We build optical links for data centres, and our switch customers want a short-reach 100G module for QSFP28 ports.
We need a hot-pluggable 100G QSFP28 SR4 transceiver that technicians can swap in a running rack.

1. Volume is 200,000 a year. Factory cost aim is 40 US dollars, with at most 5 for all mechanical parts.
2. Four lanes each way at 25.78 Gb/s, 850 nm, over 100 m of OM4. Supply 3.3 V, at most 3.5 W.
3. Cage to SFF-8661: body 18.35 x 8.5 mm, 52.4 from shoulder to tip. The cage's stop tab needs a recess 10.6 wide and 1.2 deep, with its stop face 4.2 from the tip. Two side flaps catch 29.6 ahead of that face. Inside the cage, nothing may stand beyond the body's width while latched.
4. Card edge to SFF-8661 and SFF-8679: 16.4 x 1.0 mm, 19 contacts a side at 0.8, ending 2.5 past the stop face, 2.25 below the face opposite the heat sink. Signal ground stays isolated from the body.
5. MPO-12 port to IEC 61754-7, with guide pins 4.6 apart. The plug presses with 11.8 N.
6. Latched, it holds 125 N. Insertion takes under 60 N and removal under 30 N, with one hand and no tool. The release returns by itself.
7. The plug and boot reach 55 mm out from the cage, and fingers must grip beyond them. The cabinet door allows 85 mm with the release drawn. Outside the cage, stay within 21 mm wide and 12.5 mm high.
8. The host's heat sink rides on one broad face, at 0 to 70 C. Storage is -40 to 85 C.
9. Radiated emissions to FCC Part 15, Class A.
10. Mass at most 40 g.
11. We do die bonding, optical assembly and test. Suppliers offer machining, stamping, casting, moulding, sheet metal, springs, rubber, circuit boards, optics, plating and printing.

## Design

The cage fixes the outside, so I start with what is left inside and with four loads: 125 N on the latch, 60 N pushing on the card edge, 30 N on the release and 11.8 N from the plug's spring. The other hard limits are heat and leakage of the 25 Gb/s signals. I measure x from the QSFP shoulder into the cage and z from the heat-sink face.

**Where the light turns electrical**

The short way is to put the lenses right behind the port. The plug would then press 11.8 N on a glued lens, and the hot chips would sit in the nose, outside the cage and away from its sink. I put the optical engine deep in the body instead, with the chips at x = 32, and join it to the port with a bought 12-fibre jumper. A clear moulded lens block turns the light through 90 degrees between the dies and the fibres.

The jumper has 28 mm of free ribbon, bowed by 1 mm. That stores 0.09 mm of slack. At 85 C the zinc grows at most 36 x 65 x 27e-6 = 0.06 mm between the ferrules, so the ribbon stays slack. The slack is less than the jumper's length tolerance of 0.15, so the port can be set 0.25 mm either way in its groove before it is epoxied. The price is a setting step on every module, and a port that can't be replaced.

The plug's force runs from the ferrule's flange into a 0.3 mm stainless keeper, then the receptacle's tail, its flange and the housing. None of it reaches the free ribbon. The receptacle is flame-retardant nylon, because its 0.6 mm latch arms must spring 0.42 mm over the plug's ridges.

**Getting 2 W out of two chips**

The driver and receive amplifier make 1.1 and 0.9 W. Through the board, 1 mm of plain laminate over a 5 x 9 mm patch has 1/(0.3 x 45) = 74 K/W, or about 150 K. Vias help, but not enough to rely on. So the chips are flip-chips on the board's heat-sink side, and the lens covers only the dies, which leaves the chips' backs bare. A pedestal in the housing comes within 0.4 mm of them, and a 0.5 mm filled silicone pad is squeezed between. At 6 W/mK over 13.6 mm² that is 4.9 K/W, so 10 K, plus about 2 K in the pedestal. The chips' backs then stand near 82 C on a 70 C face. A thicker pad behind the board takes a lesser share to the other side.

**Two shells, and how to make them**

Milling from aluminium would be light. But ten minutes for a pair at 30 dollars an hour is 5 dollars, the whole mechanical budget. At 200,000 a year I choose hot-chamber zinc die casting, drilled, tapped, tumbled and nickel plated. Zinc fills the thin walls, down to 0.6 mm under the rear screw heads, and carries the M1.6 threads directly. It is heavy, but the module comes to 35 g.

Casting without slides decides the split. Each latch pocket needs a shoulder above and below a window, which one casting could only have with a side core. I hang the upper shoulders from the base and stand the lower ones on the cover, with 2.6 mm between them. The cover carries the port, board, springs and pedestal; the base brings the side walls and closes straight down. Draft is 1 degree on the main walls.

Suppose one lower shoulder takes all 125 N at its free edge. It stands 1.75 mm high on a root 1.425 x 2.6 mm with one corner sloped off, so bending is 125 x 1.75/1.4 = 156 MPa, below zinc's yield of just over 200. Zinc is weaker at 70 C, but two of the four shoulders sharing the load already halve that to 78 MPa.

The board sits in a pocket in the cover's rim. Its side wings overlap the pocket's steps by 1.35 x 1 mm on each side. Their corners are rounded, so the flat faces alone would meet over only 0.45 mm; epoxy fills the play and spreads the 60 N over the whole step, at 22 MPa.

**A seam that doesn't radiate**

Four M1.6 x 5 screws close the shells, two through each half. The front and rear pairs are 48 mm apart, and a bare slit that long passes everything above 300/(2 x 48) = 3.1 GHz. To stop 25.8 GHz with screws alone I would need one every 5.8 mm, and there is no room. A moulded conductive silicone bead therefore runs along both seams and over a bulkhead behind the port. The base squeezes it from 1.5 to 1.25 mm, which also holds the board on its seat. The fibres pass the bulkhead in a slot 3.7 mm wide at its foot, which cuts off below about 39 GHz. The bead laps the board's edge by 0.5 mm, so the board must keep signal copper out of that strip.

**Releasing past the plug**

A wire bail is the usual cheap release. To be gripped beyond the boot it would need to be over 55 mm long, and it would sweep that far up into the next port. A straight pull needs no swing, so I use a flat tab.

The port fills the middle of the nose, so the release goes round it: a U of 0.4 mm stainless strip with an arm along each side, trapped between the shells. At the arms' ends are knobs with 35 degree ramps. At rest they lie flush with the body's sides, behind the flaps' tips. Drawn 1.8 mm, their crests pass the shoulders and hold the flaps at full body width. Guide legs then meet the ends of slots in the base, and further pull draws the module out through metal. At 30 N each arm carries 15 N over 4.05 x 0.4 mm, or 9 MPa in plain tension; the arm's dip and its raised legs add bending, which is to be tested.

Two coil springs of 0.25 mm wire return it. Their rate is 72,000 x 0.25⁴/(8 x 1.15³ x 16) = 1.44 N/mm each. Pressed from 7.8 mm free to 7 at rest and 5.2 drawn, the pair gives 2.3 and 7.5 N. Solid length is about 4.5 mm.

The tab is polyurethane, moulded over the strip and keyed through a hole in each arm. Its grip starts 62 mm out, beyond a window that leaves the plug free. The two rails are at least 1.7 x 1.3 mm, so 30 N makes about 7 MPa.

**Order of assembly**

Reflow the board, bond and wire the dies, then align and glue the lens. Plug the jumper onto the lens and glue it. Fit the guide pins and receptacle at the other end and drop in the keeper. Lay the chip pad in the cover, then the engine; set the port and epoxy it and the board. Glue the gasket. Lower the latch ahead of its place and slide it back over the port, and drop in the springs. Close the base with its pad, drive the screws, calibrate, test and label. The board order must name nickel-palladium-gold, which the gold wires need.

**Against the brief**

1. Volume: the processes suit it. Cost: not costed; casting, stamping and moulding serve it, but the 40 dollars and the 5 for mechanical parts both have to be worked out from quotes before tooling.
2. Link reach and lane rate: to be tested. Hot plugging: not shown yet; the base has a pocket for a slow-start transistor, but that part and the contacts' staggered lengths must be added with the board's layout. Power: 2.5 W typical; the 3.5 W limit is to be tested hot.
3. Cage: sizes met, with a body of 18.35 x 8.5 x 52.4 mm, a stop face 4.2 from the tip, shoulders 29.6 ahead of it and a recess of 10.8 x 1.25 mm for the 10.6 x 1.2 asked. Width while latched: not met at the worst of the play; the knobs are flush by design, but the legs' 0.1 mm of play could let one stand out by as much. Before the design is released, the knobs' crests, which the model still has flush, must come in by at least that 0.1 mm; they then lift the flaps less, so whether the flaps still clear the shoulders has to be tested.
4. Card edge: met in size and position, at 16.4 x 1.0 mm, 2.5 past the stop face and 2.25 below the label side; the contacts come with the board's layout. Ground isolation: to be tested, because of the gasket's lap.
5. Port: sizes met, with pins 4.6 mm apart and a guide of 8.7 x 5.1 round the plug's 8.44 x 4.94. Holding 11.8 N: to be tested, including creep of the nylon.
6. Retention: the shoulders have margin; the whole latch is to be tested. Insertion: to be tested with the host connector. Removal: one hand pulls the tab straight out, with no tool; the force is to be tested; the springs use 7.5 of the 30 N. Return: the springs stay preloaded at rest, with friction to be tested.
7. Grip: met, from 62 mm, beyond the boot's 55. Reach: met, 74.8 mm drawn, of 85. Outside the cage: met, 19 mm wide and 11.0 high, within 21 and 12.5.
8. Temperature: to be tested; the estimate is 82 C at the chips. Storage: the ribbon keeps slack at 85 C; cycling is to be tested.
9. Emissions: to be tested.
10. Mass: met, 35 g of the 40 allowed.

Two weak spots remain. Nothing is hermetic: the dies rely on the lens's glue line against dust, and trial builds must show before release that it closes all round. The lens curves assume an index of 1.64, which the moulded grade must confirm at 850 nm.

design.py (build123d, millimetres) builds the pieces and their assembly, and ends with product, the parts list, where each made piece names the folder of its shop programs. Its other words: bodies: what moves as one, the first standing still; joins: how the copies of a body hold; joints: a tree, each at 0 in the pose drawn; stops: copies that meet at the end of a range; springs: their two ends; order: each copy with the way it comes from, and how far; show: about six seconds of the product at work; stands: false if it is held, hung or bolted down; mounted: what a wall, door or bench holds; part_of: the larger machine; limbs: a latch, tab or flap that bends as part of its piece; yearly: how many are made in a year; spec: the ratings, loads, sizes and flows of such a product; tools: tool points with their payload.

FILE: design.py
"""100G QSFP28 SR4 optical transceiver, label side up.

Module frame: x = 0 at the QSFP shoulder and +x into the cage; z = 0 on the face that takes the heat sink.
"""
from math import atan, degrees, radians, tan

from build123d import *


# Body, SFF-8661
WIDTH, HEIGHT, TIP = 18.35, 8.5, 52.4
SIDE = WIDTH / 2
STOP_X, STOP_W, STOP_D = TIP - 4.2, 10.8, 1.25  # recess for the cage's stop tab
LATCH_X = STOP_X - 29.6  # shoulders for the cage's flaps
RIDE_L, RIDE_D = 0.8, 0.4  # a lifted flap rides out over this slope
DRAFT, EDGE_R, PLAY = 1, 0.3, 0.1

# Shells
NOSE_X, SEAM_X, WALL_END = -14.8, -9.6, 43.7
SEAM_Z, BAND_Z, NOSE_TOP = 1.2, 6.8, 8.6
SEAM_W, SEAM_D = 0.25, 0.15
LIP_W, LIP_T, LIP_END = 13.6, 0.7, STOP_X + 3.7  # SFF-8661: it passes under the nose of the host's connector
RIBS, RIB_PITCH, RIB_W, RIB_H, RIB_X = 6, 1.6, 0.9, 0.7, -10
WALL, THIN_WALL, CEILING, ROOT_R, COVER_X = 0.9, 0.7, 7.5, 0.3, NOSE_X + 0.2
NOSE_Y, GROOVE_Y, CHAMBER_Y, TROUGH_Y, BAY_Y = 6.2, 7.25, 5, 7.05, 6.75  # inner faces, front to rear
INNER_Y, FRONT_END, CHAMBER_Z = SIDE - WALL, 5.4, 0.9
BULKHEAD_X, BULKHEAD_T, BULKHEAD_GAP, BULKHEAD_Z = -3.6, 2, 3.7, 2.8  # its slot passes the fibres and cuts off below 40 GHz
BOSS_X, BOSS_Y, CROSS_END, LEDGE, LANE_GAP = 40.4, 5.6, 41.9, 0.6, 0.5  # rear bosses, cross walls and the board's seat
SCREW_X, SCREW_Y, HEAD_D, HEAD_H = -5.9, 6.6, 2.4, 0.5
SCREW_D, SCREW_L, SCREW_HOLE, TAP_DRILL, TAP_DEPTH, DRILL_DEPTH = 1.6, 5, 1.8, 1.25, 5, 5.6
SCREWS = [(SCREW_X, SCREW_Y), (SCREW_X, -SCREW_Y)]
REAR_SCREWS = [((BOSS_X + WALL_END) / 2, y) for y in (7.3, -7.3)]  # through the cover, beside the heat sink
HEAD_SEAT = HEAD_H + PLAY
HEAD_Z = HEIGHT - HEAD_SEAT
LABEL_TIP, LABEL_X, LABEL_END, LABEL_W, LABEL_R, LABEL_T = -7.2, -1.4, 41.1, 14, 1, 0.1
LABEL_CORNERS = [(LABEL_TIP, 0), (LABEL_X, -LABEL_W / 2), (LABEL_END, -LABEL_W / 2), (LABEL_END, LABEL_W / 2), (LABEL_X, LABEL_W / 2)]

# Slider
STRIP, BEND_R, STROKE = 0.4, 0.4, 1.8
ARM_Y, ARM_TOP, PLATE_END, BRIDGE_Z = 9, 6.3, -10.3, -1.5
ARM_Z, PLATE_TOP, REBATE_Y = SEAM_Z + PLAY, BAND_Z - PLAY, ARM_Y - STRIP - PLAY
ROOT_X, BRIDGE_END, ROOT_TOP, ROOT_RELIEF, KEY_D, KEY_X, KEY_Z = -18.8, -15.2, 5, 0.2, 1.6, -16.8, 2.6  # the end inside the tab
SLOT_X, SLOT_Z, SLOT_L, SLOT_H, SLOT_W = -12.8, 4.1, 2.4, 1.3, 0.5
FINGER_X, FINGER_W, RELIEF_W, RELIEF_Z = 3.2, 1.8, 0.6, 5.35
ARM_END, DIP_END, DIP_Y, DIP_ANGLE, KNOB_ANGLE = 16.7, 14.6, 8.2, 15, 35
KNOB_Z, KNOB_W, KNOB_END = HEIGHT / 2, 2.4, 20.9
DIP_X = DIP_END - (ARM_Y - DIP_Y) / tan(radians(DIP_ANGLE))
KNOB_X = LATCH_X
CREST_X = KNOB_X + (SIDE - DIP_Y) / tan(radians(KNOB_ANGLE))
LEG_X, LEG_TOP, LEG_LEAD = ARM_END - 1.7, 7.2, 0.4  # guide legs at the arms' ends
POCKET_Y, NOTCH_END = DIP_Y - STRIP - PLAY, KNOB_END + 0.3
MID, FINGER_Z = STRIP / 2, ARM_TOP - STRIP / 2
# The strip's middle line: round the nose (y, z), along an arm (x, y), and along a spring finger (y, z)
U_PATH = [(0, BRIDGE_Z + MID), (ARM_Y - MID, BRIDGE_Z + MID), (ARM_Y - MID, ROOT_TOP)]
ARM_PATH = [(PLATE_END, ARM_Y - MID), (DIP_X, ARM_Y - MID), (DIP_END, DIP_Y - MID), (KNOB_X, DIP_Y - MID), (CREST_X, SIDE - MID), (KNOB_END, SIDE - MID)]
FINGER_PATH = [(ARM_Y - MID, RELIEF_Z), (ARM_Y - MID, FINGER_Z), (TROUGH_Y + PLAY, FINGER_Z)]

# Return springs: together 2.3 N at rest and 7.5 N drawn
SPRING_D, SPRING_WIRE, SPRING_L, SPRING_FREE, SPRING_COILS = 1.4, 0.25, 7, 7.8, 16
SPRING_X, SPRING_Y, SPRING_Z = FINGER_X - SPRING_L, 7.8, BAND_Z - PLAY - SPRING_D / 2
BED_Z = SPRING_Z - SPRING_D / 2 - PLAY / 2

# Pull tab
TAB_W, GRIP_W, TAB_END, TAB_Z, TAB_T, TAB_R, TAB_DRAFT = 19, 17.8, -73, -1.7, 1.3, 2.5, 0.6
COLLAR_X, COLLAR_TOP, MOUTH_Z, MOUTH_TOP, TAPER_X = -20, 8.9, BRIDGE_Z + STRIP, 8.3, -24
SOLE_Z, SOLE_W, SOLE_SLOPE = BRIDGE_Z - 0.6, 18.4, 30  # covers the slider's bridge
WINDOW_X, WINDOW_W, MOUTH_W, WINDOW_R, RAIL_X, RAIL_R = -62, 14.6, 15.4, 1.2, -39.5, 30

# MPO-12 port, IEC 61754-7: a mouth round the plug's sleeve of 12.4 x 7.7, then a guide round its housing of 8.44 x 4.94
PORT_Z, PORT_X, SHROUD_W, SHROUD_H, SLEEVE_W, SLEEVE_H = 3.6, -18.9, 14.3, 9.2, 12.7, 7.9
PORT_W, PORT_H, KEYWAY_W, PORT_LEAD, PORT_DRAFT = 8.7, 5.1, 3.1, 0.6, 0.5
CATCH_X, GUIDE_X, GUIDE_H = -17.8, -15.7, 6.9  # the mated sleeve ends short of the guide
FERRULE_X = CATCH_X + 8.3
CLIP_Y, CLIP_T, CLIP_H, CLIP_SLIT, CLIP_ROOT, CLIP_SWING = 4.8, 0.6, 2.2, 0.5, -11.4, 4  # latch arms
CLIP_ROOT_T, CLIP_CORE_Y = 1.1, 3.9  # they thicken beyond the sleeve's reach, and are cored from behind
BARB = CLIP_Y - PORT_W / 2
FLANGE_X, FLANGE_END, TAIL_END, TAIL_H = -9.2, -8.1, -4.1, 5.2
FLOOR_Z = PORT_Z - GUIDE_H / 2
# The port is set along x to suit its jumper, 0.09 short of taut; epoxy then fills its groove
PORT_SET = 0.25
GROOVE_X, GROOVE_END = FLANGE_X - PORT_SET, FLANGE_END + PORT_SET

# Short MT ferrules, faces to IEC 61754-5, with their pins and keeper
MT_W, MT_H, MT_L, MT_FLANGE_W, MT_FLANGE_H, MT_FLANGE_L = 6.4, 2.5, 4, 7, 3, 1
PIN_D, PIN_HOLE, PIN_PITCH, PIN_OUT, PIN_NECK, PIN_HEAD, PIN_TIP = 0.698, 0.7, 4.6, 2.6, 0.4, 0.5, 0.2
FIBRES, FIBRE_PITCH, FIBRE_D, RIBBON_W, RIBBON_T = 12, 0.25, 0.125, 3.1, 0.3
BOW = 1  # over 28 of free ribbon: R 49 as fitted, tighter at -40 C, and still slack at 85 C
KEEPER_X, KEEPER_T, KEEPER_Y, KEEPER_R = FERRULE_X + MT_L, 0.3, MT_FLANGE_W / 2 + PLAY, 0.3
KEEPER_TOP, PIN_SLOT_Z = BAND_Z - PLAY, PORT_Z + PLAY
PIN_SLOT, RIBBON_SLOT, RIBBON_SLOT_Z = PIN_NECK + PLAY / 2, RIBBON_W + 2 * PLAY, PORT_Z + RIBBON_T

# Board; the card edge is that of SFF-8661, and signal ground stays apart from the shells, as SFF-8679 asks
CARD_W, BOARD_T, CARD_X, BEVEL = 16.4, 1, STOP_X + 2.5, 0.3
BOARD_BACK = HEIGHT - 2.25
BOARD_FACE = BOARD_BACK - BOARD_T
BOARD_X, NECK_Y, WING_X, WING_Y, WING_END, BOARD_R = 3, 5.85, 23.3, 7.3, 39.2, 0.5
GATE_Y, EAR_X = BOSS_Y - PLAY, WALL_END + 2 * PLAY  # between the rear bosses, and behind them
SWITCH_X, SWITCH_Y, SWITCH_ROOM = 26.4, 3, (2.4, 4)  # the slow-start transistor, the tallest part on the board's back

# Gasket: it lies on the cover's rim and laps the board's edge, and the base squeezes it by a sixth
GASKET_W, GASKET_T, GASKET_SLOPE, GASKET_R, GASKET_OUT = 1.3, 1.5, 12, 0.7, 0.15
GASKET_X = BULKHEAD_X + BULKHEAD_T / 2
GASKET_SIDE = [(GASKET_X, NECK_Y + GASKET_OUT), (WING_X - 2 * GASKET_OUT, NECK_Y + GASKET_OUT),
               (WING_X - 2 * GASKET_OUT, WING_Y + GASKET_OUT), (BOSS_X - 2 * PLAY, WING_Y + GASKET_OUT)]

# Optical engine; heights count from the board; the lens covers only the dies, so that the chips can be cooled on their backs
LENS_X, LENS_L, LENS_W, LENS_H, LENS_WALL, LENS_ROOM, CHEEK_L = 26.5, 4.2, 9.4, 3.2, 1.1, 0.53, 2.8
AXIS_H, BEAM_X, LENS_PIN_L, LENS_RECESS = BOARD_FACE - PORT_Z, 2.2, 1.4, 0.57
DIE_GAP, DIE_LENS_R, FIBRE_GAP, FIBRE_LENS_R = 0.35, 0.26, 0.55, 0.38  # they image each die on its fibre, at an index of 1.64
LANE_YS = [(k - (FIBRES - 1) / 2) * FIBRE_PITCH for k in (0, 1, 2, 3, 8, 9, 10, 11)]
ARRAY, ARRAY_X, ARRAY_Y = (0.3, 1.1, 0.15), LENS_X + BEAM_X, 4 * FIBRE_PITCH
BONDS, BOND_X, BOND_PITCH, BOND_H, BOND_D = 8, 0.55, 0.2, 0.25, 0.025
CHIP, CHIP_X, CHIP_Y = (2, 3.4, 0.3), LENS_X + 5.7, 1.9

# Pads: a thin one from the chips to the heat sink's side, and a thick one behind the engine
CHIP_PAD_L, CHIP_PAD_W, CHIP_PAD_T, CHIP_PAD_GAP, CHIP_PAD_X = 3, 8, 0.5, 0.4, CHIP_X + 0.3
PAD_L, PAD_W, PAD_R, PAD_T, PAD_X = 5, 9, 0.8, 1.5, CHIP_X - 1.3
CHIP_BACK = BOARD_FACE - CHIP[2]

ON_FLOOR = (Align.CENTER, Align.CENTER, Align.MIN)
FLIP, ACROSS = (180, 0, 0), (90, 90, 0)


def span(x0, x1, y0, y1, mode=Mode.ADD):
    """A rectangle between its edges, in the open sketch."""
    with Locations(((x0 + x1) / 2, (y0 + y1) / 2)):
        Rectangle(abs(x1 - x0), abs(y1 - y0), mode=mode)


def spans(x0, x1, y0, y1, mode=Mode.ADD):
    """The same on both sides of the centre line."""
    span(x0, x1, y0, y1, mode)
    span(x0, x1, -y1, -y0, mode)


def shoulders(inner, end):
    """The latch shoulders in plan."""
    Polygon((LATCH_X, inner), (end, inner), (end, SIDE), (LATCH_X + RIDE_L, SIDE), (LATCH_X, SIDE - RIDE_D), align=None)
    mirror(about=Plane.XZ)


def level(z):
    return Plane.XY.offset(z)


def tapped_holes(places):
    with Locations(*places):
        Hole(TAP_DRILL / 2, DRILL_DEPTH)
        Hole(SCREW_D / 2, TAP_DEPTH)


def screw_seats(places):
    with Locations(*places):
        CounterBoreHole(SCREW_HOLE / 2, HEAD_D / 2 + PLAY, HEAD_SEAT)


def label_outline():
    with BuildSketch() as outline:
        Polygon(LABEL_CORNERS, align=None)
        fillet(outline.vertices(), LABEL_R)
    return outline.sketch


def make_cover():
    """The heat-sink side: it carries the port, the springs and the board."""
    with BuildPart() as cover:
        with BuildSketch():
            span(RIB_X, TIP, -SIDE, SIDE)
        extrude(amount=SEAM_Z)
        fillet(cover.edges().filter_by(Axis.Z).group_by(Axis.X)[-1], EDGE_R)
        # Ribs; the rearmost one is the shoulder
        with BuildSketch():
            with Locations(*[(-RIB_W / 2 - k * RIB_PITCH, 0) for k in range(RIBS)]):
                Rectangle(RIB_W, WIDTH)
            span(RIB_X, SEAM_X, -SIDE, SIDE)
        extrude(amount=-RIB_H, taper=3 * DRAFT)
        # Floors under the receptacle
        for x, y, z in ((GROOVE_END, GROOVE_Y, FLOOR_Z), (BULKHEAD_X, CHAMBER_Y, CHAMBER_Z)):
            with BuildSketch(level(z)):
                span(RIB_X, x, -y, y)
            extrude(amount=SEAM_Z, mode=Mode.SUBTRACT)
        with BuildSketch(level(FLOOR_Z)):
            span(COVER_X, RIB_X, -REBATE_Y, REBATE_Y)
            span(RIB_X, FLANGE_END + WALL, -GROOVE_Y - THIN_WALL, GROOVE_Y + THIN_WALL)
        extrude(amount=-FLOOR_Z - RIB_H)
        # Front walls: flange groove, screw bosses and spring beds
        with BuildSketch(level(FLOOR_Z)):
            spans(COVER_X, FRONT_END, NOSE_Y, REBATE_Y)
            spans(GROOVE_X, GROOVE_END, NOSE_Y, GROOVE_Y, Mode.SUBTRACT)
            spans(GROOVE_END, BULKHEAD_X + WALL, CHAMBER_Y, GROOVE_Y)
        extrude(amount=BAND_Z - FLOOR_Z, taper=DRAFT)
        for x, y0, y1, z in ((SPRING_X, TROUGH_Y, SIDE, BED_Z), (BULKHEAD_X + PLAY, 0, TROUGH_Y, BOARD_BACK)):
            with BuildSketch(level(z)):
                spans(x, FRONT_END, y0, y1)
            extrude(amount=HEIGHT, mode=Mode.SUBTRACT)
        # One wall all round the circuit, with the board's pocket in its rim
        with BuildSketch(level(FLOOR_Z)):
            span(BULKHEAD_X, WING_X, -BAY_Y, BAY_Y)
            span(NOTCH_END + WALL + PLAY, BOSS_X - PLAY, -INNER_Y, INNER_Y)
            for x, y in ((BULKHEAD_X + BULKHEAD_T, NECK_Y), (WING_X + LEDGE, WING_Y)):
                span(x, WING_END - LEDGE, LEDGE - y, y - LEDGE, Mode.SUBTRACT)
        extrude(amount=BOARD_BACK - FLOOR_Z, taper=DRAFT)
        with BuildSketch(level(BOARD_FACE)):
            add(board_outline())
            offset(amount=PLAY)
        extrude(amount=BOARD_T, mode=Mode.SUBTRACT)
        # Slot for the fibres, and room for the field of the lanes
        for x0, x1, y, z in ((BULKHEAD_X - WALL, 0, BULKHEAD_GAP / 2, BULKHEAD_Z), (WING_END - WALL, CROSS_END, GATE_Y, BOARD_FACE - LANE_GAP)):
            with BuildSketch(level(z)):
                span(x0, x1, -y, y)
            extrude(amount=BOARD_BACK - z, taper=-DRAFT, mode=Mode.SUBTRACT)
        # Lower latch shoulders
        with BuildSketch(level(SEAM_Z)):
            shoulders(POCKET_Y + PLAY / 2, NOTCH_END)
        extrude(amount=KNOB_Z - KNOB_W / 2 - PLAY - SEAM_Z)
        # Pedestal for the chips' pad
        with BuildSketch(level(CHIP_BACK - CHIP_PAD_GAP)):
            with Locations((CHIP_PAD_X + PLAY, 0)):
                Rectangle(CHIP_PAD_L + 2 * PLAY, CHIP_PAD_W + 4 * PLAY)
        extrude(amount=SEAM_Z + CHIP_PAD_GAP - CHIP_BACK, taper=-2 * DRAFT)
        fillet(cover.edges(Select.LAST).filter_by(Plane.XY).group_by(Axis.Z)[0], ROOT_R)
        # Stop recess and the floor over it
        with BuildSketch(level(SEAM_Z)):
            span(STOP_X - WALL, TIP, -STOP_W / 2 - WALL, STOP_W / 2 + WALL)
        extrude(amount=STOP_D + THIN_WALL - SEAM_Z)
        with BuildSketch():
            span(STOP_X, TIP, -STOP_W / 2, STOP_W / 2)
        extrude(amount=STOP_D, mode=Mode.SUBTRACT)
        # M1.6 threads at the front, screw seats at the rear
        tapped_holes([Pos(x, y, BAND_Z) for x, y in SCREWS])
        screw_seats([Location((x, y, 0), FLIP) for x, y in REAR_SCREWS])
    return cover.part


def make_base():
    """The label side, with the side walls and latch pockets."""
    rebate_top, bay_x = ARM_TOP + PLAY, NOTCH_END + WALL
    with BuildPart() as base:
        for x0, x1, z0, z1 in ((NOSE_X, SEAM_X, BAND_Z, NOSE_TOP), (SEAM_X, WALL_END, rebate_top, HEIGHT)):
            with BuildSketch(Plane.YZ.offset(x0)) as roof:
                span(-SIDE, SIDE, z0, z1)
                fillet(roof.vertices().group_by(Axis.Y)[-1], EDGE_R)
            extrude(amount=x1 - x0)
        # Narrow lip that guards the card edge
        with BuildSketch(level(HEIGHT)) as lip:
            span(CROSS_END, LIP_END, -LIP_W / 2, LIP_W / 2)
            fillet(lip.vertices().group_by(Axis.X)[-1], EDGE_R)
        extrude(amount=-LIP_T)
        # Line round the nose
        with BuildSketch(Plane.YZ.offset(SEAM_X)):
            span(-SIDE, SIDE, rebate_top, HEIGHT)
            span(-SIDE + SEAM_D, SIDE - SEAM_D, rebate_top, HEIGHT - SEAM_D, Mode.SUBTRACT)
        extrude(amount=SEAM_W, mode=Mode.SUBTRACT)
        # Rooms for the cover's front walls, the receptacle, the board and the card
        for x0, x1, y, z in ((NOSE_X, FRONT_END, REBATE_Y, BAND_Z), (NOSE_X, GROOVE_END, GROOVE_Y, PORT_Z + GUIDE_H / 2 + PLAY),
                             (BULKHEAD_X + PLAY, bay_x, BAY_Y, CEILING), (bay_x, BOSS_X, INNER_Y, CEILING),
                             (BOSS_X, CROSS_END, BOSS_Y, BOARD_BACK + LANE_GAP), (CROSS_END, WALL_END, BOSS_Y, HEIGHT - LIP_T)):
            with BuildSketch(level(z)):
                span(x0, x1, -y, y)
            extrude(amount=-HEIGHT, mode=Mode.SUBTRACT)
        # Pocket over the transistor
        with BuildSketch(level(CEILING)):
            with Locations((SWITCH_X, SWITCH_Y)):
                Rectangle(*SWITCH_ROOM)
        extrude(amount=HEIGHT - LABEL_T - THIN_WALL - CEILING, taper=3 * DRAFT, mode=Mode.SUBTRACT)
        # Side walls, with a rebate and a pocket for each arm, and the rear bosses
        ramp_x, ramp_end = DIP_X - STROKE - PLAY, DIP_END - STROKE - PLAY
        with BuildSketch(level(rebate_top)):
            Polygon((FRONT_END, BAY_Y), (bay_x, BAY_Y), (bay_x, INNER_Y), (BOSS_X, INNER_Y), (BOSS_X, BOSS_Y),
                    (WALL_END - BOARD_R, BOSS_Y), (WALL_END, BOSS_Y + BOARD_R), (WALL_END, SIDE), (NOTCH_END, SIDE),
                    (NOTCH_END, POCKET_Y), (ramp_end, POCKET_Y), (ramp_x, REBATE_Y), (FRONT_END, REBATE_Y), align=None)
            mirror(about=Plane.XZ)
        extrude(amount=SEAM_Z - rebate_top, taper=DRAFT)
        # Upper latch shoulders
        with BuildSketch(level(rebate_top)):
            shoulders(POCKET_Y - PLAY, NOTCH_END + PLAY)
        extrude(amount=KNOB_Z + KNOB_W / 2 + PLAY - rebate_top)
        # Guides for the slider's legs: they lead the arms in, keep them there, and end the stroke
        with BuildSketch(Plane.YZ.offset(LEG_X - STROKE)):
            Polygon((POCKET_Y, rebate_top), (DIP_Y + PLAY + LEG_LEAD, rebate_top), (DIP_Y + PLAY, rebate_top + LEG_LEAD),
                    (DIP_Y + PLAY, LEG_TOP + PLAY), (POCKET_Y, LEG_TOP + PLAY), align=None)
            mirror(about=Plane.YZ)
        extrude(amount=ARM_END + 3 * PLAY - LEG_X + STROKE, mode=Mode.SUBTRACT)
        # Stop behind the card, between the lanes
        with BuildSketch(level(rebate_top)):
            span(BOSS_X, CROSS_END, -LEDGE, LEDGE)
        extrude(amount=LANE_GAP)
        # Label recess, screw seats at the front, M1.6 threads at the rear
        with BuildSketch(level(HEIGHT)):
            add(label_outline())
            offset(amount=PLAY)
        extrude(amount=-LABEL_T, mode=Mode.SUBTRACT)
        screw_seats([Pos(x, y, HEIGHT) for x, y in SCREWS])
        tapped_holes([Location((x, y, SEAM_Z), FLIP) for x, y in REAR_SCREWS])
    return base.part

def make_slider():
    """A U round the nose with two arms; their knobs lift the cage's flaps, and their fingers take the springs."""
    with BuildPart() as slider:
        with BuildSketch(Plane.YZ.offset(ROOT_X)):
            with BuildLine():
                FilletPolyline(U_PATH, radius=BEND_R + MID)
            trace(line_width=STRIP)
        extrude(amount=BRIDGE_END - ROOT_X)
        with BuildSketch(Plane.XZ.offset(-ARM_Y)):
            span(BRIDGE_END, NOSE_X, ROOT_RELIEF, ROOT_TOP)
            span(NOSE_X, PLATE_END, -RIB_H, PLATE_TOP)
        extrude(amount=STRIP)
        with BuildSketch(level(ARM_Z)):
            with BuildLine():
                FilletPolyline(ARM_PATH, radius=BEND_R + MID)
            trace(line_width=STRIP)
        extrude(amount=LEG_TOP - ARM_Z)
        with BuildSketch(Plane.XZ):
            span(SLOT_X, SLOT_X + SLOT_L, SLOT_Z, SLOT_Z + SLOT_W)
            span(SLOT_X + SLOT_L - SLOT_W, SLOT_X + SLOT_L, SLOT_Z, SLOT_Z + SLOT_H)
            span(PLATE_END, LEG_X, ARM_TOP, LEG_TOP)
            span(FINGER_X - RELIEF_W, FINGER_X + FINGER_W + RELIEF_W, RELIEF_Z, ARM_TOP)
            span(ARM_END, KNOB_END, ARM_Z, KNOB_Z - KNOB_W / 2)
            span(ARM_END, KNOB_END, KNOB_Z + KNOB_W / 2, LEG_TOP)
            with Locations((KEY_X, KEY_Z)):
                Circle(KEY_D / 2)
        extrude(amount=-WIDTH, mode=Mode.SUBTRACT)
        with BuildSketch(Plane.YZ.offset(FINGER_X)):
            with BuildLine():
                FilletPolyline(FINGER_PATH, radius=BEND_R + MID)
            trace(line_width=STRIP)
        extrude(amount=FINGER_W)
        mirror(about=Plane.XZ)
    return slider.part


def make_pull_tab():
    """Collar, two tapering rails and a flat grip, moulded over the slider."""
    with BuildPart() as tab:
        with BuildSketch(level(TAB_Z)) as plan:
            Polygon((TAB_END, -GRIP_W / 2), (TAPER_X, -TAB_W / 2), (TAPER_X, TAB_W / 2), (TAB_END, GRIP_W / 2), align=None)
            span(TAPER_X, NOSE_X + 1, -TAB_W / 2, TAB_W / 2)
            fillet(plan.vertices().group_by(Axis.X)[0], TAB_R)
        extrude(amount=COLLAR_TOP - TAB_Z, taper=TAB_DRAFT)
        with BuildSketch(Plane.XZ) as side:
            Polygon((TAB_END, TAB_Z), (NOSE_X, TAB_Z), (NOSE_X, COLLAR_TOP), (COLLAR_X, COLLAR_TOP),
                    (RAIL_X, TAB_Z + TAB_T), (TAB_END, TAB_Z + TAB_T), align=None)
            fillet([v for v in side.vertices() if abs(v.X - RAIL_X) < 0.01], RAIL_R)
        extrude(amount=TAB_W, both=True, mode=Mode.INTERSECT)
        fillet([e for f in tab.faces() if f.normal_at().Z > 0.5 for e in f.edges() if abs(e.center().Y) > WINDOW_W / 2 or e.center().X < WINDOW_X], EDGE_R)
        with BuildSketch(level(TAB_Z)) as window:
            Polygon((WINDOW_X, -WINDOW_W / 2), (COLLAR_X, -MOUTH_W / 2), (COLLAR_X, MOUTH_W / 2), (WINDOW_X, WINDOW_W / 2), align=None)
            fillet(window.vertices().group_by(Axis.X)[0], WINDOW_R)
        extrude(amount=COLLAR_TOP - TAB_Z, taper=-TAB_DRAFT, mode=Mode.SUBTRACT)
        with BuildSketch(level(TAB_Z)):
            span(COLLAR_X, NOSE_X, -SOLE_W / 2, SOLE_W / 2)
        extrude(amount=SOLE_Z - TAB_Z, taper=SOLE_SLOPE)
        # The mouth slides over the receptacle
        with BuildSketch(Plane.YZ.offset(COLLAR_X)):
            span(-WINDOW_W / 2, WINDOW_W / 2, MOUTH_Z, MOUTH_TOP)
        extrude(amount=NOSE_X - COLLAR_X, taper=-TAB_DRAFT, mode=Mode.SUBTRACT)
        add(make_slider(), mode=Mode.SUBTRACT)
    return tab.part


def hook_cores():
    """The windows behind the latch hooks."""
    with BuildPart() as cores:
        with BuildSketch(Plane.YZ.offset(CATCH_X + BARB / 2)):
            with GridLocations(CLIP_Y + CLIP_CORE_Y, 0, 2, 1):
                Rectangle(CLIP_Y - CLIP_CORE_Y, CLIP_H)
        extrude(amount=TAIL_END - CATCH_X, taper=-PORT_DRAFT)
    return cores.part


def side_slots():
    """The room in which the latch arms swing; the guide's four corners run on beside it."""
    with BuildPart() as slots:
        with BuildSketch(Plane.YZ.offset(CLIP_ROOT)):
            Rectangle(2 * (NOSE_Y + PLAY), CLIP_H + 2 * CLIP_SLIT)
        extrude(amount=GUIDE_X - CLIP_ROOT, taper=-PORT_DRAFT)
    return slots.part


def make_receptacle():
    """MPO port with mouth, guide, key slot and latch arms; its tail holds the ferrule and the keeper; z = 0 on the optical axis."""
    half, seat_x = PORT_W / 2, KEEPER_X - MT_FLANGE_L
    with BuildPart() as port:
        for x0, x1, y, high in ((PORT_X, GUIDE_X + PORT_LEAD, SHROUD_W / 2, SHROUD_H), (GUIDE_X, FLANGE_END - PLAY, NOSE_Y - PLAY, GUIDE_H),
                                (FLANGE_X, FLANGE_END, GROOVE_Y - PLAY, GUIDE_H), (FLANGE_X, TAIL_END, CLIP_Y, TAIL_H)):
            with BuildSketch():
                span(x0, x1, -y, y)
            extrude(amount=high / 2, both=True, taper=PORT_DRAFT)
        # Mouth, and the guide with its key slot and lead-in
        with BuildSketch(Plane.YZ.offset(GUIDE_X)):
            Rectangle(SLEEVE_W, SLEEVE_H)
        extrude(amount=PORT_X - GUIDE_X, taper=-PORT_DRAFT, mode=Mode.SUBTRACT)
        for x, key, taper in ((FLANGE_X, GUIDE_H / 2, PORT_DRAFT), (GUIDE_X + PORT_LEAD, GUIDE_H / 2 - PORT_LEAD, 45)):
            with BuildSketch(Plane.YZ.offset(x)):
                Rectangle(PORT_W, PORT_H)
                span(-KEYWAY_W / 2, KEYWAY_W / 2, -key, 0)
            extrude(amount=GUIDE_X - x, taper=-taper, mode=Mode.SUBTRACT)
        add(side_slots(), mode=Mode.SUBTRACT)
        # Latch arms: their hooks catch the plug's ridge of 9.54; its sleeve slides over them and locks them until it is drawn back
        with BuildSketch():
            Polygon((CLIP_ROOT, CLIP_Y), (CLIP_ROOT, CLIP_Y + CLIP_ROOT_T), (GUIDE_X, CLIP_Y + CLIP_T + PLAY / 2),
                    (PORT_X, CLIP_Y + CLIP_T), (PORT_X, CLIP_Y + CLIP_T / 2),
                    (CATCH_X - BARB / 2 - PLAY, half), (CATCH_X - BARB / 2, half), (CATCH_X + BARB / 2, CLIP_Y), align=None)
            mirror(about=Plane.XZ)
        extrude(amount=CLIP_H / 2, both=True)
        with BuildSketch(Plane.YZ.offset(CLIP_ROOT)):
            spans(-NOSE_Y, NOSE_Y, CLIP_H / 2, CLIP_H / 2 + PLAY)
        extrude(amount=PORT_X - CLIP_ROOT, taper=-PORT_DRAFT, mode=Mode.SUBTRACT)
        add(hook_cores(), mode=Mode.SUBTRACT)
        # Bore for the ferrule, the seat of its flange, and slots for the keeper behind it
        for x, wide, high in ((FLANGE_X, MT_W, MT_H), (seat_x, 2 * CHAMBER_Y, MT_FLANGE_H)):
            with BuildSketch(Plane.YZ.offset(x)):
                Rectangle(wide + 2 * PLAY, high + 2 * PLAY)
            extrude(amount=TAIL_END - x, mode=Mode.SUBTRACT)
        with BuildSketch():
            span(seat_x, KEEPER_X + KEEPER_T + PLAY / 4, -KEEPER_Y - PLAY, KEEPER_Y + PLAY)
        extrude(amount=TAIL_H / 2, both=True, mode=Mode.SUBTRACT)
    return port.part


def make_ferrule():
    """MT ferrule; its polished face is at x = 0."""
    with BuildPart() as ferrule:
        with BuildSketch(Plane.YZ):
            Rectangle(MT_W, MT_H)
        extrude(amount=MT_L)
        with BuildSketch(Plane.YZ.offset(MT_L)):
            Rectangle(MT_FLANGE_W, MT_FLANGE_H)
        extrude(amount=-MT_FLANGE_L)
        with BuildSketch(Plane.YZ):
            with GridLocations(PIN_PITCH, 0, 2, 1):
                Circle(PIN_HOLE / 2)
            with GridLocations(FIBRE_PITCH, 0, FIBRES, 1):
                Circle(FIBRE_D / 2)
        extrude(amount=MT_L, mode=Mode.SUBTRACT)
        with BuildSketch(Plane.YZ.offset(MT_L)):
            Rectangle(RIBBON_W, RIBBON_T)
        extrude(amount=-MT_FLANGE_L, mode=Mode.SUBTRACT)
    return ferrule.part


def make_ribbon():
    """Twelve fibres from the port to the lens, with a bow of slack away from the board; z = 0 on the optical axis."""
    x0, x1 = KEEPER_X, LENS_X - MT_L
    with BuildPart() as ribbon:
        with BuildSketch(Plane.XZ):
            with BuildLine():
                for x, way in ((x0, 1), (x1, -1)):
                    turn = (x + way * (x1 - x0) / 4, -BOW / 2)
                    Line((x - way * MT_FLANGE_L, 0), (x, 0))
                    TangentArc((x, 0), turn, tangent=(way, 0))
                    TangentArc(((x0 + x1) / 2, -BOW), turn, tangent=(-way, 0))
            trace(line_width=RIBBON_T)
        extrude(amount=RIBBON_W / 2, both=True)
        for x, way in ((FERRULE_X, 1), (LENS_X, -1)):
            with BuildSketch(Plane.YZ.offset(x)):
                with GridLocations(FIBRE_PITCH, 0, FIBRES, 1):
                    Circle(FIBRE_D / 2)
            extrude(amount=way * (MT_L - MT_FLANGE_L))
    return ribbon.part


def make_guide_pin():
    """MT guide pin with a neck for the keeper; x = 0 at the ferrule's face."""
    r, neck, start, end = PIN_D / 2, PIN_NECK / 2, MT_L - PLAY / 2, MT_L + KEEPER_T
    with BuildPart() as pin:
        with BuildSketch():
            Polygon((-PIN_OUT, 0), (end + PIN_HEAD, 0), (end + PIN_HEAD, r), (end, r), (end, neck), (start, neck), (start, r),
                    (PIN_HEAD - PIN_OUT, r), (-PIN_OUT, PIN_TIP / 2), align=None)
        revolve(axis=Axis.X)
    return pin.part


def make_keeper():
    """Drops through the receptacle's tail, backs the ferrule and holds the guide pins by their necks; its y is the module's z."""
    with BuildPart() as keeper:
        with BuildSketch() as outline:
            span(-KEEPER_Y, KEEPER_Y, CHAMBER_Z, KEEPER_TOP)
            fillet(outline.vertices(), KEEPER_R)
            span(-RIBBON_SLOT / 2, RIBBON_SLOT / 2, 0, RIBBON_SLOT_Z, Mode.SUBTRACT)
            with Locations((0, PIN_SLOT_Z / 2)), GridLocations(PIN_PITCH, 0, 2, 1):
                SlotCenterToCenter(PIN_SLOT_Z, PIN_SLOT, rotation=90, mode=Mode.SUBTRACT)
        extrude(amount=KEEPER_T)
    return keeper.part


def make_gasket():
    """Conductive bead along both seams and over the bulkhead; it also presses the board on its seat."""
    with BuildPart() as gasket:
        with BuildSketch():
            with BuildLine():
                FilletPolyline([(x, -y) for x, y in GASKET_SIDE[::-1]] + GASKET_SIDE, radius=GASKET_R)
            trace(line_width=GASKET_W)
        extrude(amount=GASKET_T, dir=(0, 0, 1), taper=GASKET_SLOPE)
    return gasket.part


def make_lens():
    """Turns eight beams between the dies and the fibres; x = 0 at the ferrule's seat, z = 0 on the board."""
    facet, row = 0.3, FIBRES * FIBRE_PITCH + 0.4
    with BuildPart() as lens:
        with BuildSketch():
            span(-CHEEK_L, LENS_L, -LENS_W / 2, LENS_W / 2)
        extrude(amount=LENS_H, taper=DRAFT)
        with BuildSketch():
            span(LENS_WALL, LENS_L - LENS_WALL, LENS_WALL - LENS_W / 2, LENS_W / 2 - LENS_WALL)
        extrude(amount=LENS_ROOM, mode=Mode.SUBTRACT)
        # The roof is cored to an even wall; the 45 degree mirror reflects totally
        with BuildSketch(level(LENS_H)):
            span(LENS_WALL, LENS_L - LENS_WALL, LENS_WALL - LENS_W / 2, LENS_W / 2 - LENS_WALL)
        extrude(amount=AXIS_H + facet - LENS_H, taper=3 * DRAFT, mode=Mode.SUBTRACT)
        with BuildSketch(Plane.XZ):
            with Locations((BEAM_X, AXIS_H)):
                Polygon((-facet, facet), (facet, -facet), (2 * facet, facet), align=None)
        extrude(amount=row / 2, both=True, mode=Mode.SUBTRACT)
        # The ferrule is glued by its sides between two cheeks, away from its polished face
        with BuildSketch(Plane.YZ):
            Rectangle(MT_W + PLAY, 3 * LENS_H)
        extrude(amount=-CHEEK_L, taper=-PORT_DRAFT, mode=Mode.SUBTRACT)
        # Pointed guide pins, and the recess of the fibre lenses
        with BuildSketch(Plane.YZ):
            with Locations((0, AXIS_H)), GridLocations(PIN_PITCH, 0, 2, 1):
                Circle(PIN_D / 2)
        extrude(amount=-LENS_PIN_L)
        chamfer(lens.edges(Select.LAST).filter_by(GeomType.CIRCLE).group_by(Axis.X)[0], PIN_TIP)
        with BuildSketch(Plane.YZ):
            with Locations((0, AXIS_H)):
                Rectangle(row, 2 * facet)
        extrude(amount=LENS_RECESS, mode=Mode.SUBTRACT)
        with Locations(*[(FIBRE_GAP + FIBRE_LENS_R, y, AXIS_H) for y in LANE_YS]):
            Sphere(FIBRE_LENS_R, rotation=(0, 90, 0))
        with Locations(*[(BEAM_X, y, ARRAY[2] + DIE_GAP + DIE_LENS_R) for y in LANE_YS]):
            Sphere(DIE_LENS_R)
    return lens.part


def board_outline():
    """The wings' shoulders take the push and pull of plugging."""
    with BuildSketch() as outline:
        for x0, x1, y in ((BOARD_X, WING_X, NECK_Y), (WING_X, WING_END, WING_Y), (WING_END, EAR_X, GATE_Y), (EAR_X, CARD_X, CARD_W / 2)):
            span(x0, x1, -y, y)
        fillet(outline.vertices().filter_by_position(Axis.X, BOARD_X, EAR_X), BOARD_R)
        chamfer(outline.vertices().group_by(Axis.X)[-1], BEVEL)
    return outline.sketch


def make_board():
    with BuildPart() as board:
        extrude(board_outline(), amount=BOARD_T)
    return board.part


def make_chip():
    with BuildPart() as chip:
        Box(*CHIP, align=ON_FLOOR)
    return chip.part


def make_array():
    """Four lasers or photodiodes; gold wires lead side by side from the anode and the cathode of each to its pads."""
    with BuildPart() as array:
        Box(*ARRAY, align=ON_FLOOR)
        with BuildSketch(Plane.XZ.offset(-BOND_D / 2)):
            with BuildLine():
                ThreePointArc((ARRAY[0] / 4, ARRAY[2] - BOND_D), (BOND_X / 2, BOND_H), (BOND_X, BOND_D / 2))
            trace(line_width=BOND_D)
        wire = extrude(amount=BOND_D, mode=Mode.PRIVATE)
        for k in range(BONDS):
            place = k - (BONDS - 1) / 2
            with Locations(Location((0, place * FIBRE_PITCH / 2), degrees(atan(place * (BOND_PITCH - FIBRE_PITCH / 2) / BOND_X)))):
                add(wire)
    return array.part


def make_pad(length, width, thickness):
    with BuildPart() as pad:
        with BuildSketch():
            RectangleRounded(length, width, PAD_R)
        extrude(amount=thickness)
    return pad.part


def make_thermal_pad():
    return make_pad(PAD_L, PAD_W, PAD_T)


def make_chip_pad():
    return make_pad(CHIP_PAD_L, CHIP_PAD_W, CHIP_PAD_T)


def make_label():
    with BuildPart() as label:
        extrude(label_outline(), amount=LABEL_T)
    return label.part


def make_spring():
    """The room that the coil takes as fitted"""
    with BuildPart() as spring:
        with BuildSketch():
            Circle(SPRING_D / 2)
            Circle(SPRING_D / 2 - SPRING_WIRE, mode=Mode.SUBTRACT)
        extrude(amount=SPRING_L)
    return spring.part


def make_screw():
    """Small-head precision screw with a hexalobular socket"""
    with BuildPart() as screw:
        Cylinder(HEAD_D / 2, HEAD_H, align=ON_FLOOR)
        fillet(screw.edges().sort_by(Axis.Z)[-1], 0.2)
        with BuildSketch():
            Circle(SCREW_D / 2)
        extrude(amount=-SCREW_L)
        with BuildSketch(level(HEAD_H)):
            RegularPolygon(0.6, 6)
        extrude(amount=PLAY - HEAD_H, mode=Mode.SUBTRACT)
    return screw.part


def at(x=0, y=0, z=0):
    """A point of the module frame, with the tab lying on the floor."""
    return [x, y, z - SOLE_Z]


if __name__ == "__main__":
    ferrule, pin, screw, spring = make_ferrule(), make_guide_pin(), make_screw(), make_spring()
    assembly = Compound(children=[
        Location(at()) * make_cover(),  # Cover-1
        Location(at()) * make_base(),  # Base-1
        Location(at()) * make_slider(),  # Latch slider-1
        Location(at()) * make_pull_tab(),  # Pull tab-1
        *[Location(at(SPRING_X, y, SPRING_Z), (0, 90, 0)) * spring for y in (SPRING_Y, -SPRING_Y)],  # Return spring
        *[Location(at(x, y, HEAD_Z)) * screw for x, y in SCREWS],  # Screw
        *[Location(at(x, y, HEAD_SEAT), FLIP) * screw for x, y in REAR_SCREWS],  # Screw
        Location(at(z=HEIGHT - LABEL_T)) * make_label(),  # Label-1
        Location(at(z=PORT_Z)) * make_receptacle(),  # MPO receptacle-1
        Location(at(FERRULE_X, 0, PORT_Z)) * ferrule,  # MT ferrule-1
        Location(at(LENS_X, 0, PORT_Z), (0, 0, 180)) * ferrule,  # MT ferrule-2
        Location(at(z=PORT_Z)) * make_ribbon(),  # Fibre ribbon-1
        *[Location(at(FERRULE_X, y, PORT_Z)) * pin for y in (PIN_PITCH / 2, -PIN_PITCH / 2)],  # Guide pin
        Location(at(KEEPER_X), ACROSS) * make_keeper(),  # Pin keeper-1
        Location(at(z=BOARD_BACK)) * make_gasket(),  # EMI gasket-1
        Location(at(z=BOARD_BACK), FLIP) * make_board(),  # Circuit board-1
        Location(at(LENS_X, 0, BOARD_FACE), FLIP) * make_lens(),  # Lens block-1
        Location(at(ARRAY_X, -ARRAY_Y, BOARD_FACE), FLIP) * make_array(),  # Laser array-1
        Location(at(ARRAY_X, ARRAY_Y, BOARD_FACE), FLIP) * make_array(),
        Location(at(CHIP_X, -CHIP_Y, BOARD_FACE), FLIP) * make_chip(),  # Laser driver-1
        Location(at(CHIP_X, CHIP_Y, BOARD_FACE), FLIP) * make_chip(),  # Receive amplifier-1
        Location(at(PAD_X, 0, BOARD_BACK)) * make_thermal_pad(),  # Thermal pad-1
        Location(at(CHIP_PAD_X, 0, CHIP_BACK), FLIP) * make_chip_pad(),  # Chip pad-1
    ])

JUMPER = "MT-MT fibre jumper 36.1 +-0.15 long, short ferrules, 12 x bend-insensitive OM4 50/125"
product = {
    "name": "100G QSFP28 SR4 optical transceiver",
    "yearly": 200000,

    "pieces": {
        "Cover": {"folder": "cover", "material": "zinc", "finish": "nickel"},
        "Base": {"folder": "base", "material": "zinc", "finish": "nickel"},
        "Latch slider": {"folder": "latch_slider", "material": "stainless steel 304", "finish": "stainless steel"},
        "Pull tab": {"folder": "pull_tab", "material": "TPU", "finish": "#003f7d plastic"},  # Shore 60 D
        "Return spring": {"folder": "return_spring", "material": "stainless spring steel 301"},
        "Label": {"folder": "label", "material": "PET", "finish": "white plastic"},
        "MPO receptacle": {"folder": "mpo_receptacle", "material": "PA6 V0", "finish": "black plastic"},
        "Pin keeper": {"folder": "pin_keeper", "material": "stainless steel 304"},
        "EMI gasket": {"folder": "emi_gasket", "material": "silicone", "finish": "grey rubber"},  # nickel-graphite filled, Shore 35 A
        "Circuit board": {"folder": "circuit_board", "material": "FR4"},
        "Lens block": {"folder": "lens_block", "material": "PPSU", "finish": "clear"},
        "Thermal pad": {"folder": "thermal_pad", "material": "silicone", "finish": "#d9a0a8 rubber"},  # ceramic filled, 6 W/mK
        "Chip pad": {"folder": "chip_pad", "material": "silicone", "finish": "#d9a0a8 rubber"},  # the same compound
        "Screw": {"bought": "precision pan screw M1.6x5, head 2.4 x 0.5, hexalobular T4, with locking patch",
                  "material": "stainless steel 304", "finish": "stainless steel",
                  "threads": [{"male": True, "d": SCREW_D, "pitch": 0.35, "from": [0, 0, 0], "to": [0, 0, -SCREW_L]}]},
        "MT ferrule": {"bought": JUMPER, "material": "PPS-GF40", "finish": "dark grey plastic", "grams": 0.1},
        "Fibre ribbon": {"bought": JUMPER, "material": "glass", "finish": "#4fc3c7 plastic", "grams": 0.05},  # in acrylate
        "Guide pin": {"bought": "MT guide pin 0.7 x 7.4, pointed and grooved", "material": "stainless steel 304", "finish": "stainless steel"},
        "Laser array": {"bought": "VCSEL array die 1 x 4, top contacts, 850 nm, 25 Gb/s, 0.06 W", "material": "gallium arsenide", "finish": "gold"},
        "Photodiode array": {"bought": "PIN photodiode array die 1 x 4, top contacts, 25 Gb/s", "material": "gallium arsenide", "finish": "gold"},
        "Laser driver": {"bought": "quad 25 Gb/s VCSEL driver chip with clock recovery, flip-chip, 1.1 W",
                         "material": "silicon", "finish": "dark grey plastic", "grams": 0.005},
        "Receive amplifier": {"bought": "quad 25 Gb/s transimpedance amplifier chip with clock recovery, flip-chip, 0.9 W",
                              "material": "silicon", "finish": "dark grey plastic", "grams": 0.005},
    },
    "bodies": {"module": ["Cover-1"], "tab": ["Latch slider-1", "Pull tab-1"]},
    "joins": [
        ["Pull tab-1", "Latch slider-1", "overmould"],
        ["Label-1", "Base-1", "glue"],
        ["Lens block-1", "Circuit board-1", "glue"],
        ["MT ferrule-2", "Lens block-1", "glue"],
        *[[array, "Circuit board-1", "glue"] for array in ("Laser array-1", "Photodiode array-1")],  # silver epoxy, then wire bonds
        *[[chip, "Circuit board-1", "solder"] for chip in ("Laser driver-1", "Receive amplifier-1")],
        ["Thermal pad-1", "Base-1", "glue"],  # both pads hold by their own tack
        ["Chip pad-1", "Cover-1", "glue"],
        ["Circuit board-1", "Cover-1", "glue"],  # epoxy fills the play at the wings' shoulders
        ["MPO receptacle-1", "Cover-1", "glue"],
        ["EMI gasket-1", "Cover-1", "glue"],  # conductive silicone adhesive
    ],
    "joints": [{"name": "release", "type": "slide", "on": "module", "moves": "tab", "at": at(NOSE_X, 0, KNOB_Z), "axis": [-1, 0, 0], "range": [0, STROKE]}],
    "stops": [{"joint": "release", "at": 0, "between": ["Pull tab-1", "Base-1"]},
              {"joint": "release", "at": STROKE, "between": ["Latch slider-1", "Base-1"]}],
    "limbs": [{"name": name, "of": "MPO receptacle-1", "at": [CLIP_ROOT, side * (CLIP_Y + CLIP_ROOT_T / 2), 0], "axis": [0, 0, -side], "range": [0, CLIP_SWING],
               "box": [[PORT_X - PLAY, min(side * PORT_W / 2, side * NOSE_Y), -CLIP_H / 2 - PLAY],
                       [CLIP_ROOT - PLAY, max(side * PORT_W / 2, side * NOSE_Y), CLIP_H / 2 + PLAY]]}
              for name, side in (("far port latch", 1), ("near port latch", -1))],
    "springs": [{"copy": f"Return spring-{n}", "from": ["module", at(SPRING_X, y, SPRING_Z)], "to": ["tab", at(FINGER_X, y, SPRING_Z)]}
                for n, y in ((1, SPRING_Y), (2, -SPRING_Y))],
    "order": [
        {"put": ["Cover-1"]},
        {"put": ["Chip pad-1"], "from": [0, 0, 1], "travel": 10},
        {"group": "engine", "steps": [
            {"put": ["Circuit board-1"]},
            {"put": ["Laser driver-1", "Receive amplifier-1"], "from": [0, 0, -1], "travel": 5},
            {"put": ["Laser array-1", "Photodiode array-1"], "from": [0, 0, -1], "travel": 5},
            {"put": ["Lens block-1"], "from": [0, 0, -1], "travel": 5},
            {"put": ["MT ferrule-1", "MT ferrule-2", "Fibre ribbon-1"], "from": [-1, 0, 0], "travel": 15},
            {"put": ["Guide pin-1", "Guide pin-2"], "from": [-1, 0, 0], "travel": 12},
            {"put": ["MPO receptacle-1"], "from": [-1, 0, 0], "travel": 12},
            {"put": ["Pin keeper-1"], "from": [0, 0, 1], "travel": 8}]},
        {"put": ["@engine"], "from": [0, 0, 1], "travel": 12},
        {"put": ["EMI gasket-1"], "from": [0, 0, 1], "travel": 5},
        {"group": "latch", "steps": [{"put": ["Latch slider-1"]}, {"put": ["Pull tab-1"], "from": [-1, 0, 0], "travel": 6}]},  # in the mould
        {"put": ["@latch"], "path": [[-4.5, 0, 0], [0, 0, 14]]},
        {"put": ["Return spring-1", "Return spring-2"], "from": [0, 0, 1], "travel": 6},
        {"group": "lid", "steps": [{"put": ["Base-1"]}, {"put": ["Thermal pad-1"], "from": [0, 0, -1], "travel": 8}]},
        {"put": ["@lid"], "from": [0, 0, 1], "travel": 12},
        {"put": ["Screw-1", "Screw-2"], "from": [0, 0, 1], "travel": 8},
        {"put": ["Screw-3", "Screw-4"], "from": [0, 0, -1], "travel": 8},
        {"put": ["Label-1"], "from": [0, 0, 1], "travel": 3},
    ],
    "show": [{"move": {"release": to}, "seconds": seconds} for to, seconds in ((STROKE, 2), (0, 1), (STROKE, 2), (0, 1))],
    "stands": False, "mounted": ["Cover-1", "Base-1"], "part_of": "network switch",
    "spec": {
        "size": [TIP - TAB_END, TAB_W, COLLAR_TOP - SOLE_Z], "grams": 35, "volts": 3.3, "watts": 2.5,
        "mates": [["Base-1", "QSFP module"], ["MPO receptacle-1", "MPO adapter"], ["MT ferrule-1", "MT ferrule"]],
        "loads": [{"joint": "release", "newtons": 30},
                  {"on": "Base-1", "newtons": 125, "way": [1, 0, 0], "at": at(LATCH_X, SIDE - RIDE_D - STRIP, ARM_TOP - STRIP)},  # four shoulders share it
                  {"on": "Circuit board-1", "newtons": 60, "way": [-1, 0, 0], "at": at(CARD_X, 0, BOARD_FACE + BOARD_T / 2)},
                  {"on": "MT ferrule-1", "newtons": 11.8, "way": [1, 0, 0], "at": at(FERRULE_X, 0, PORT_Z)}],
        "swap": {"pull": [-1, 0, 0], "grip": "Pull tab-1", "release": "release", "tools": False},
    },
}
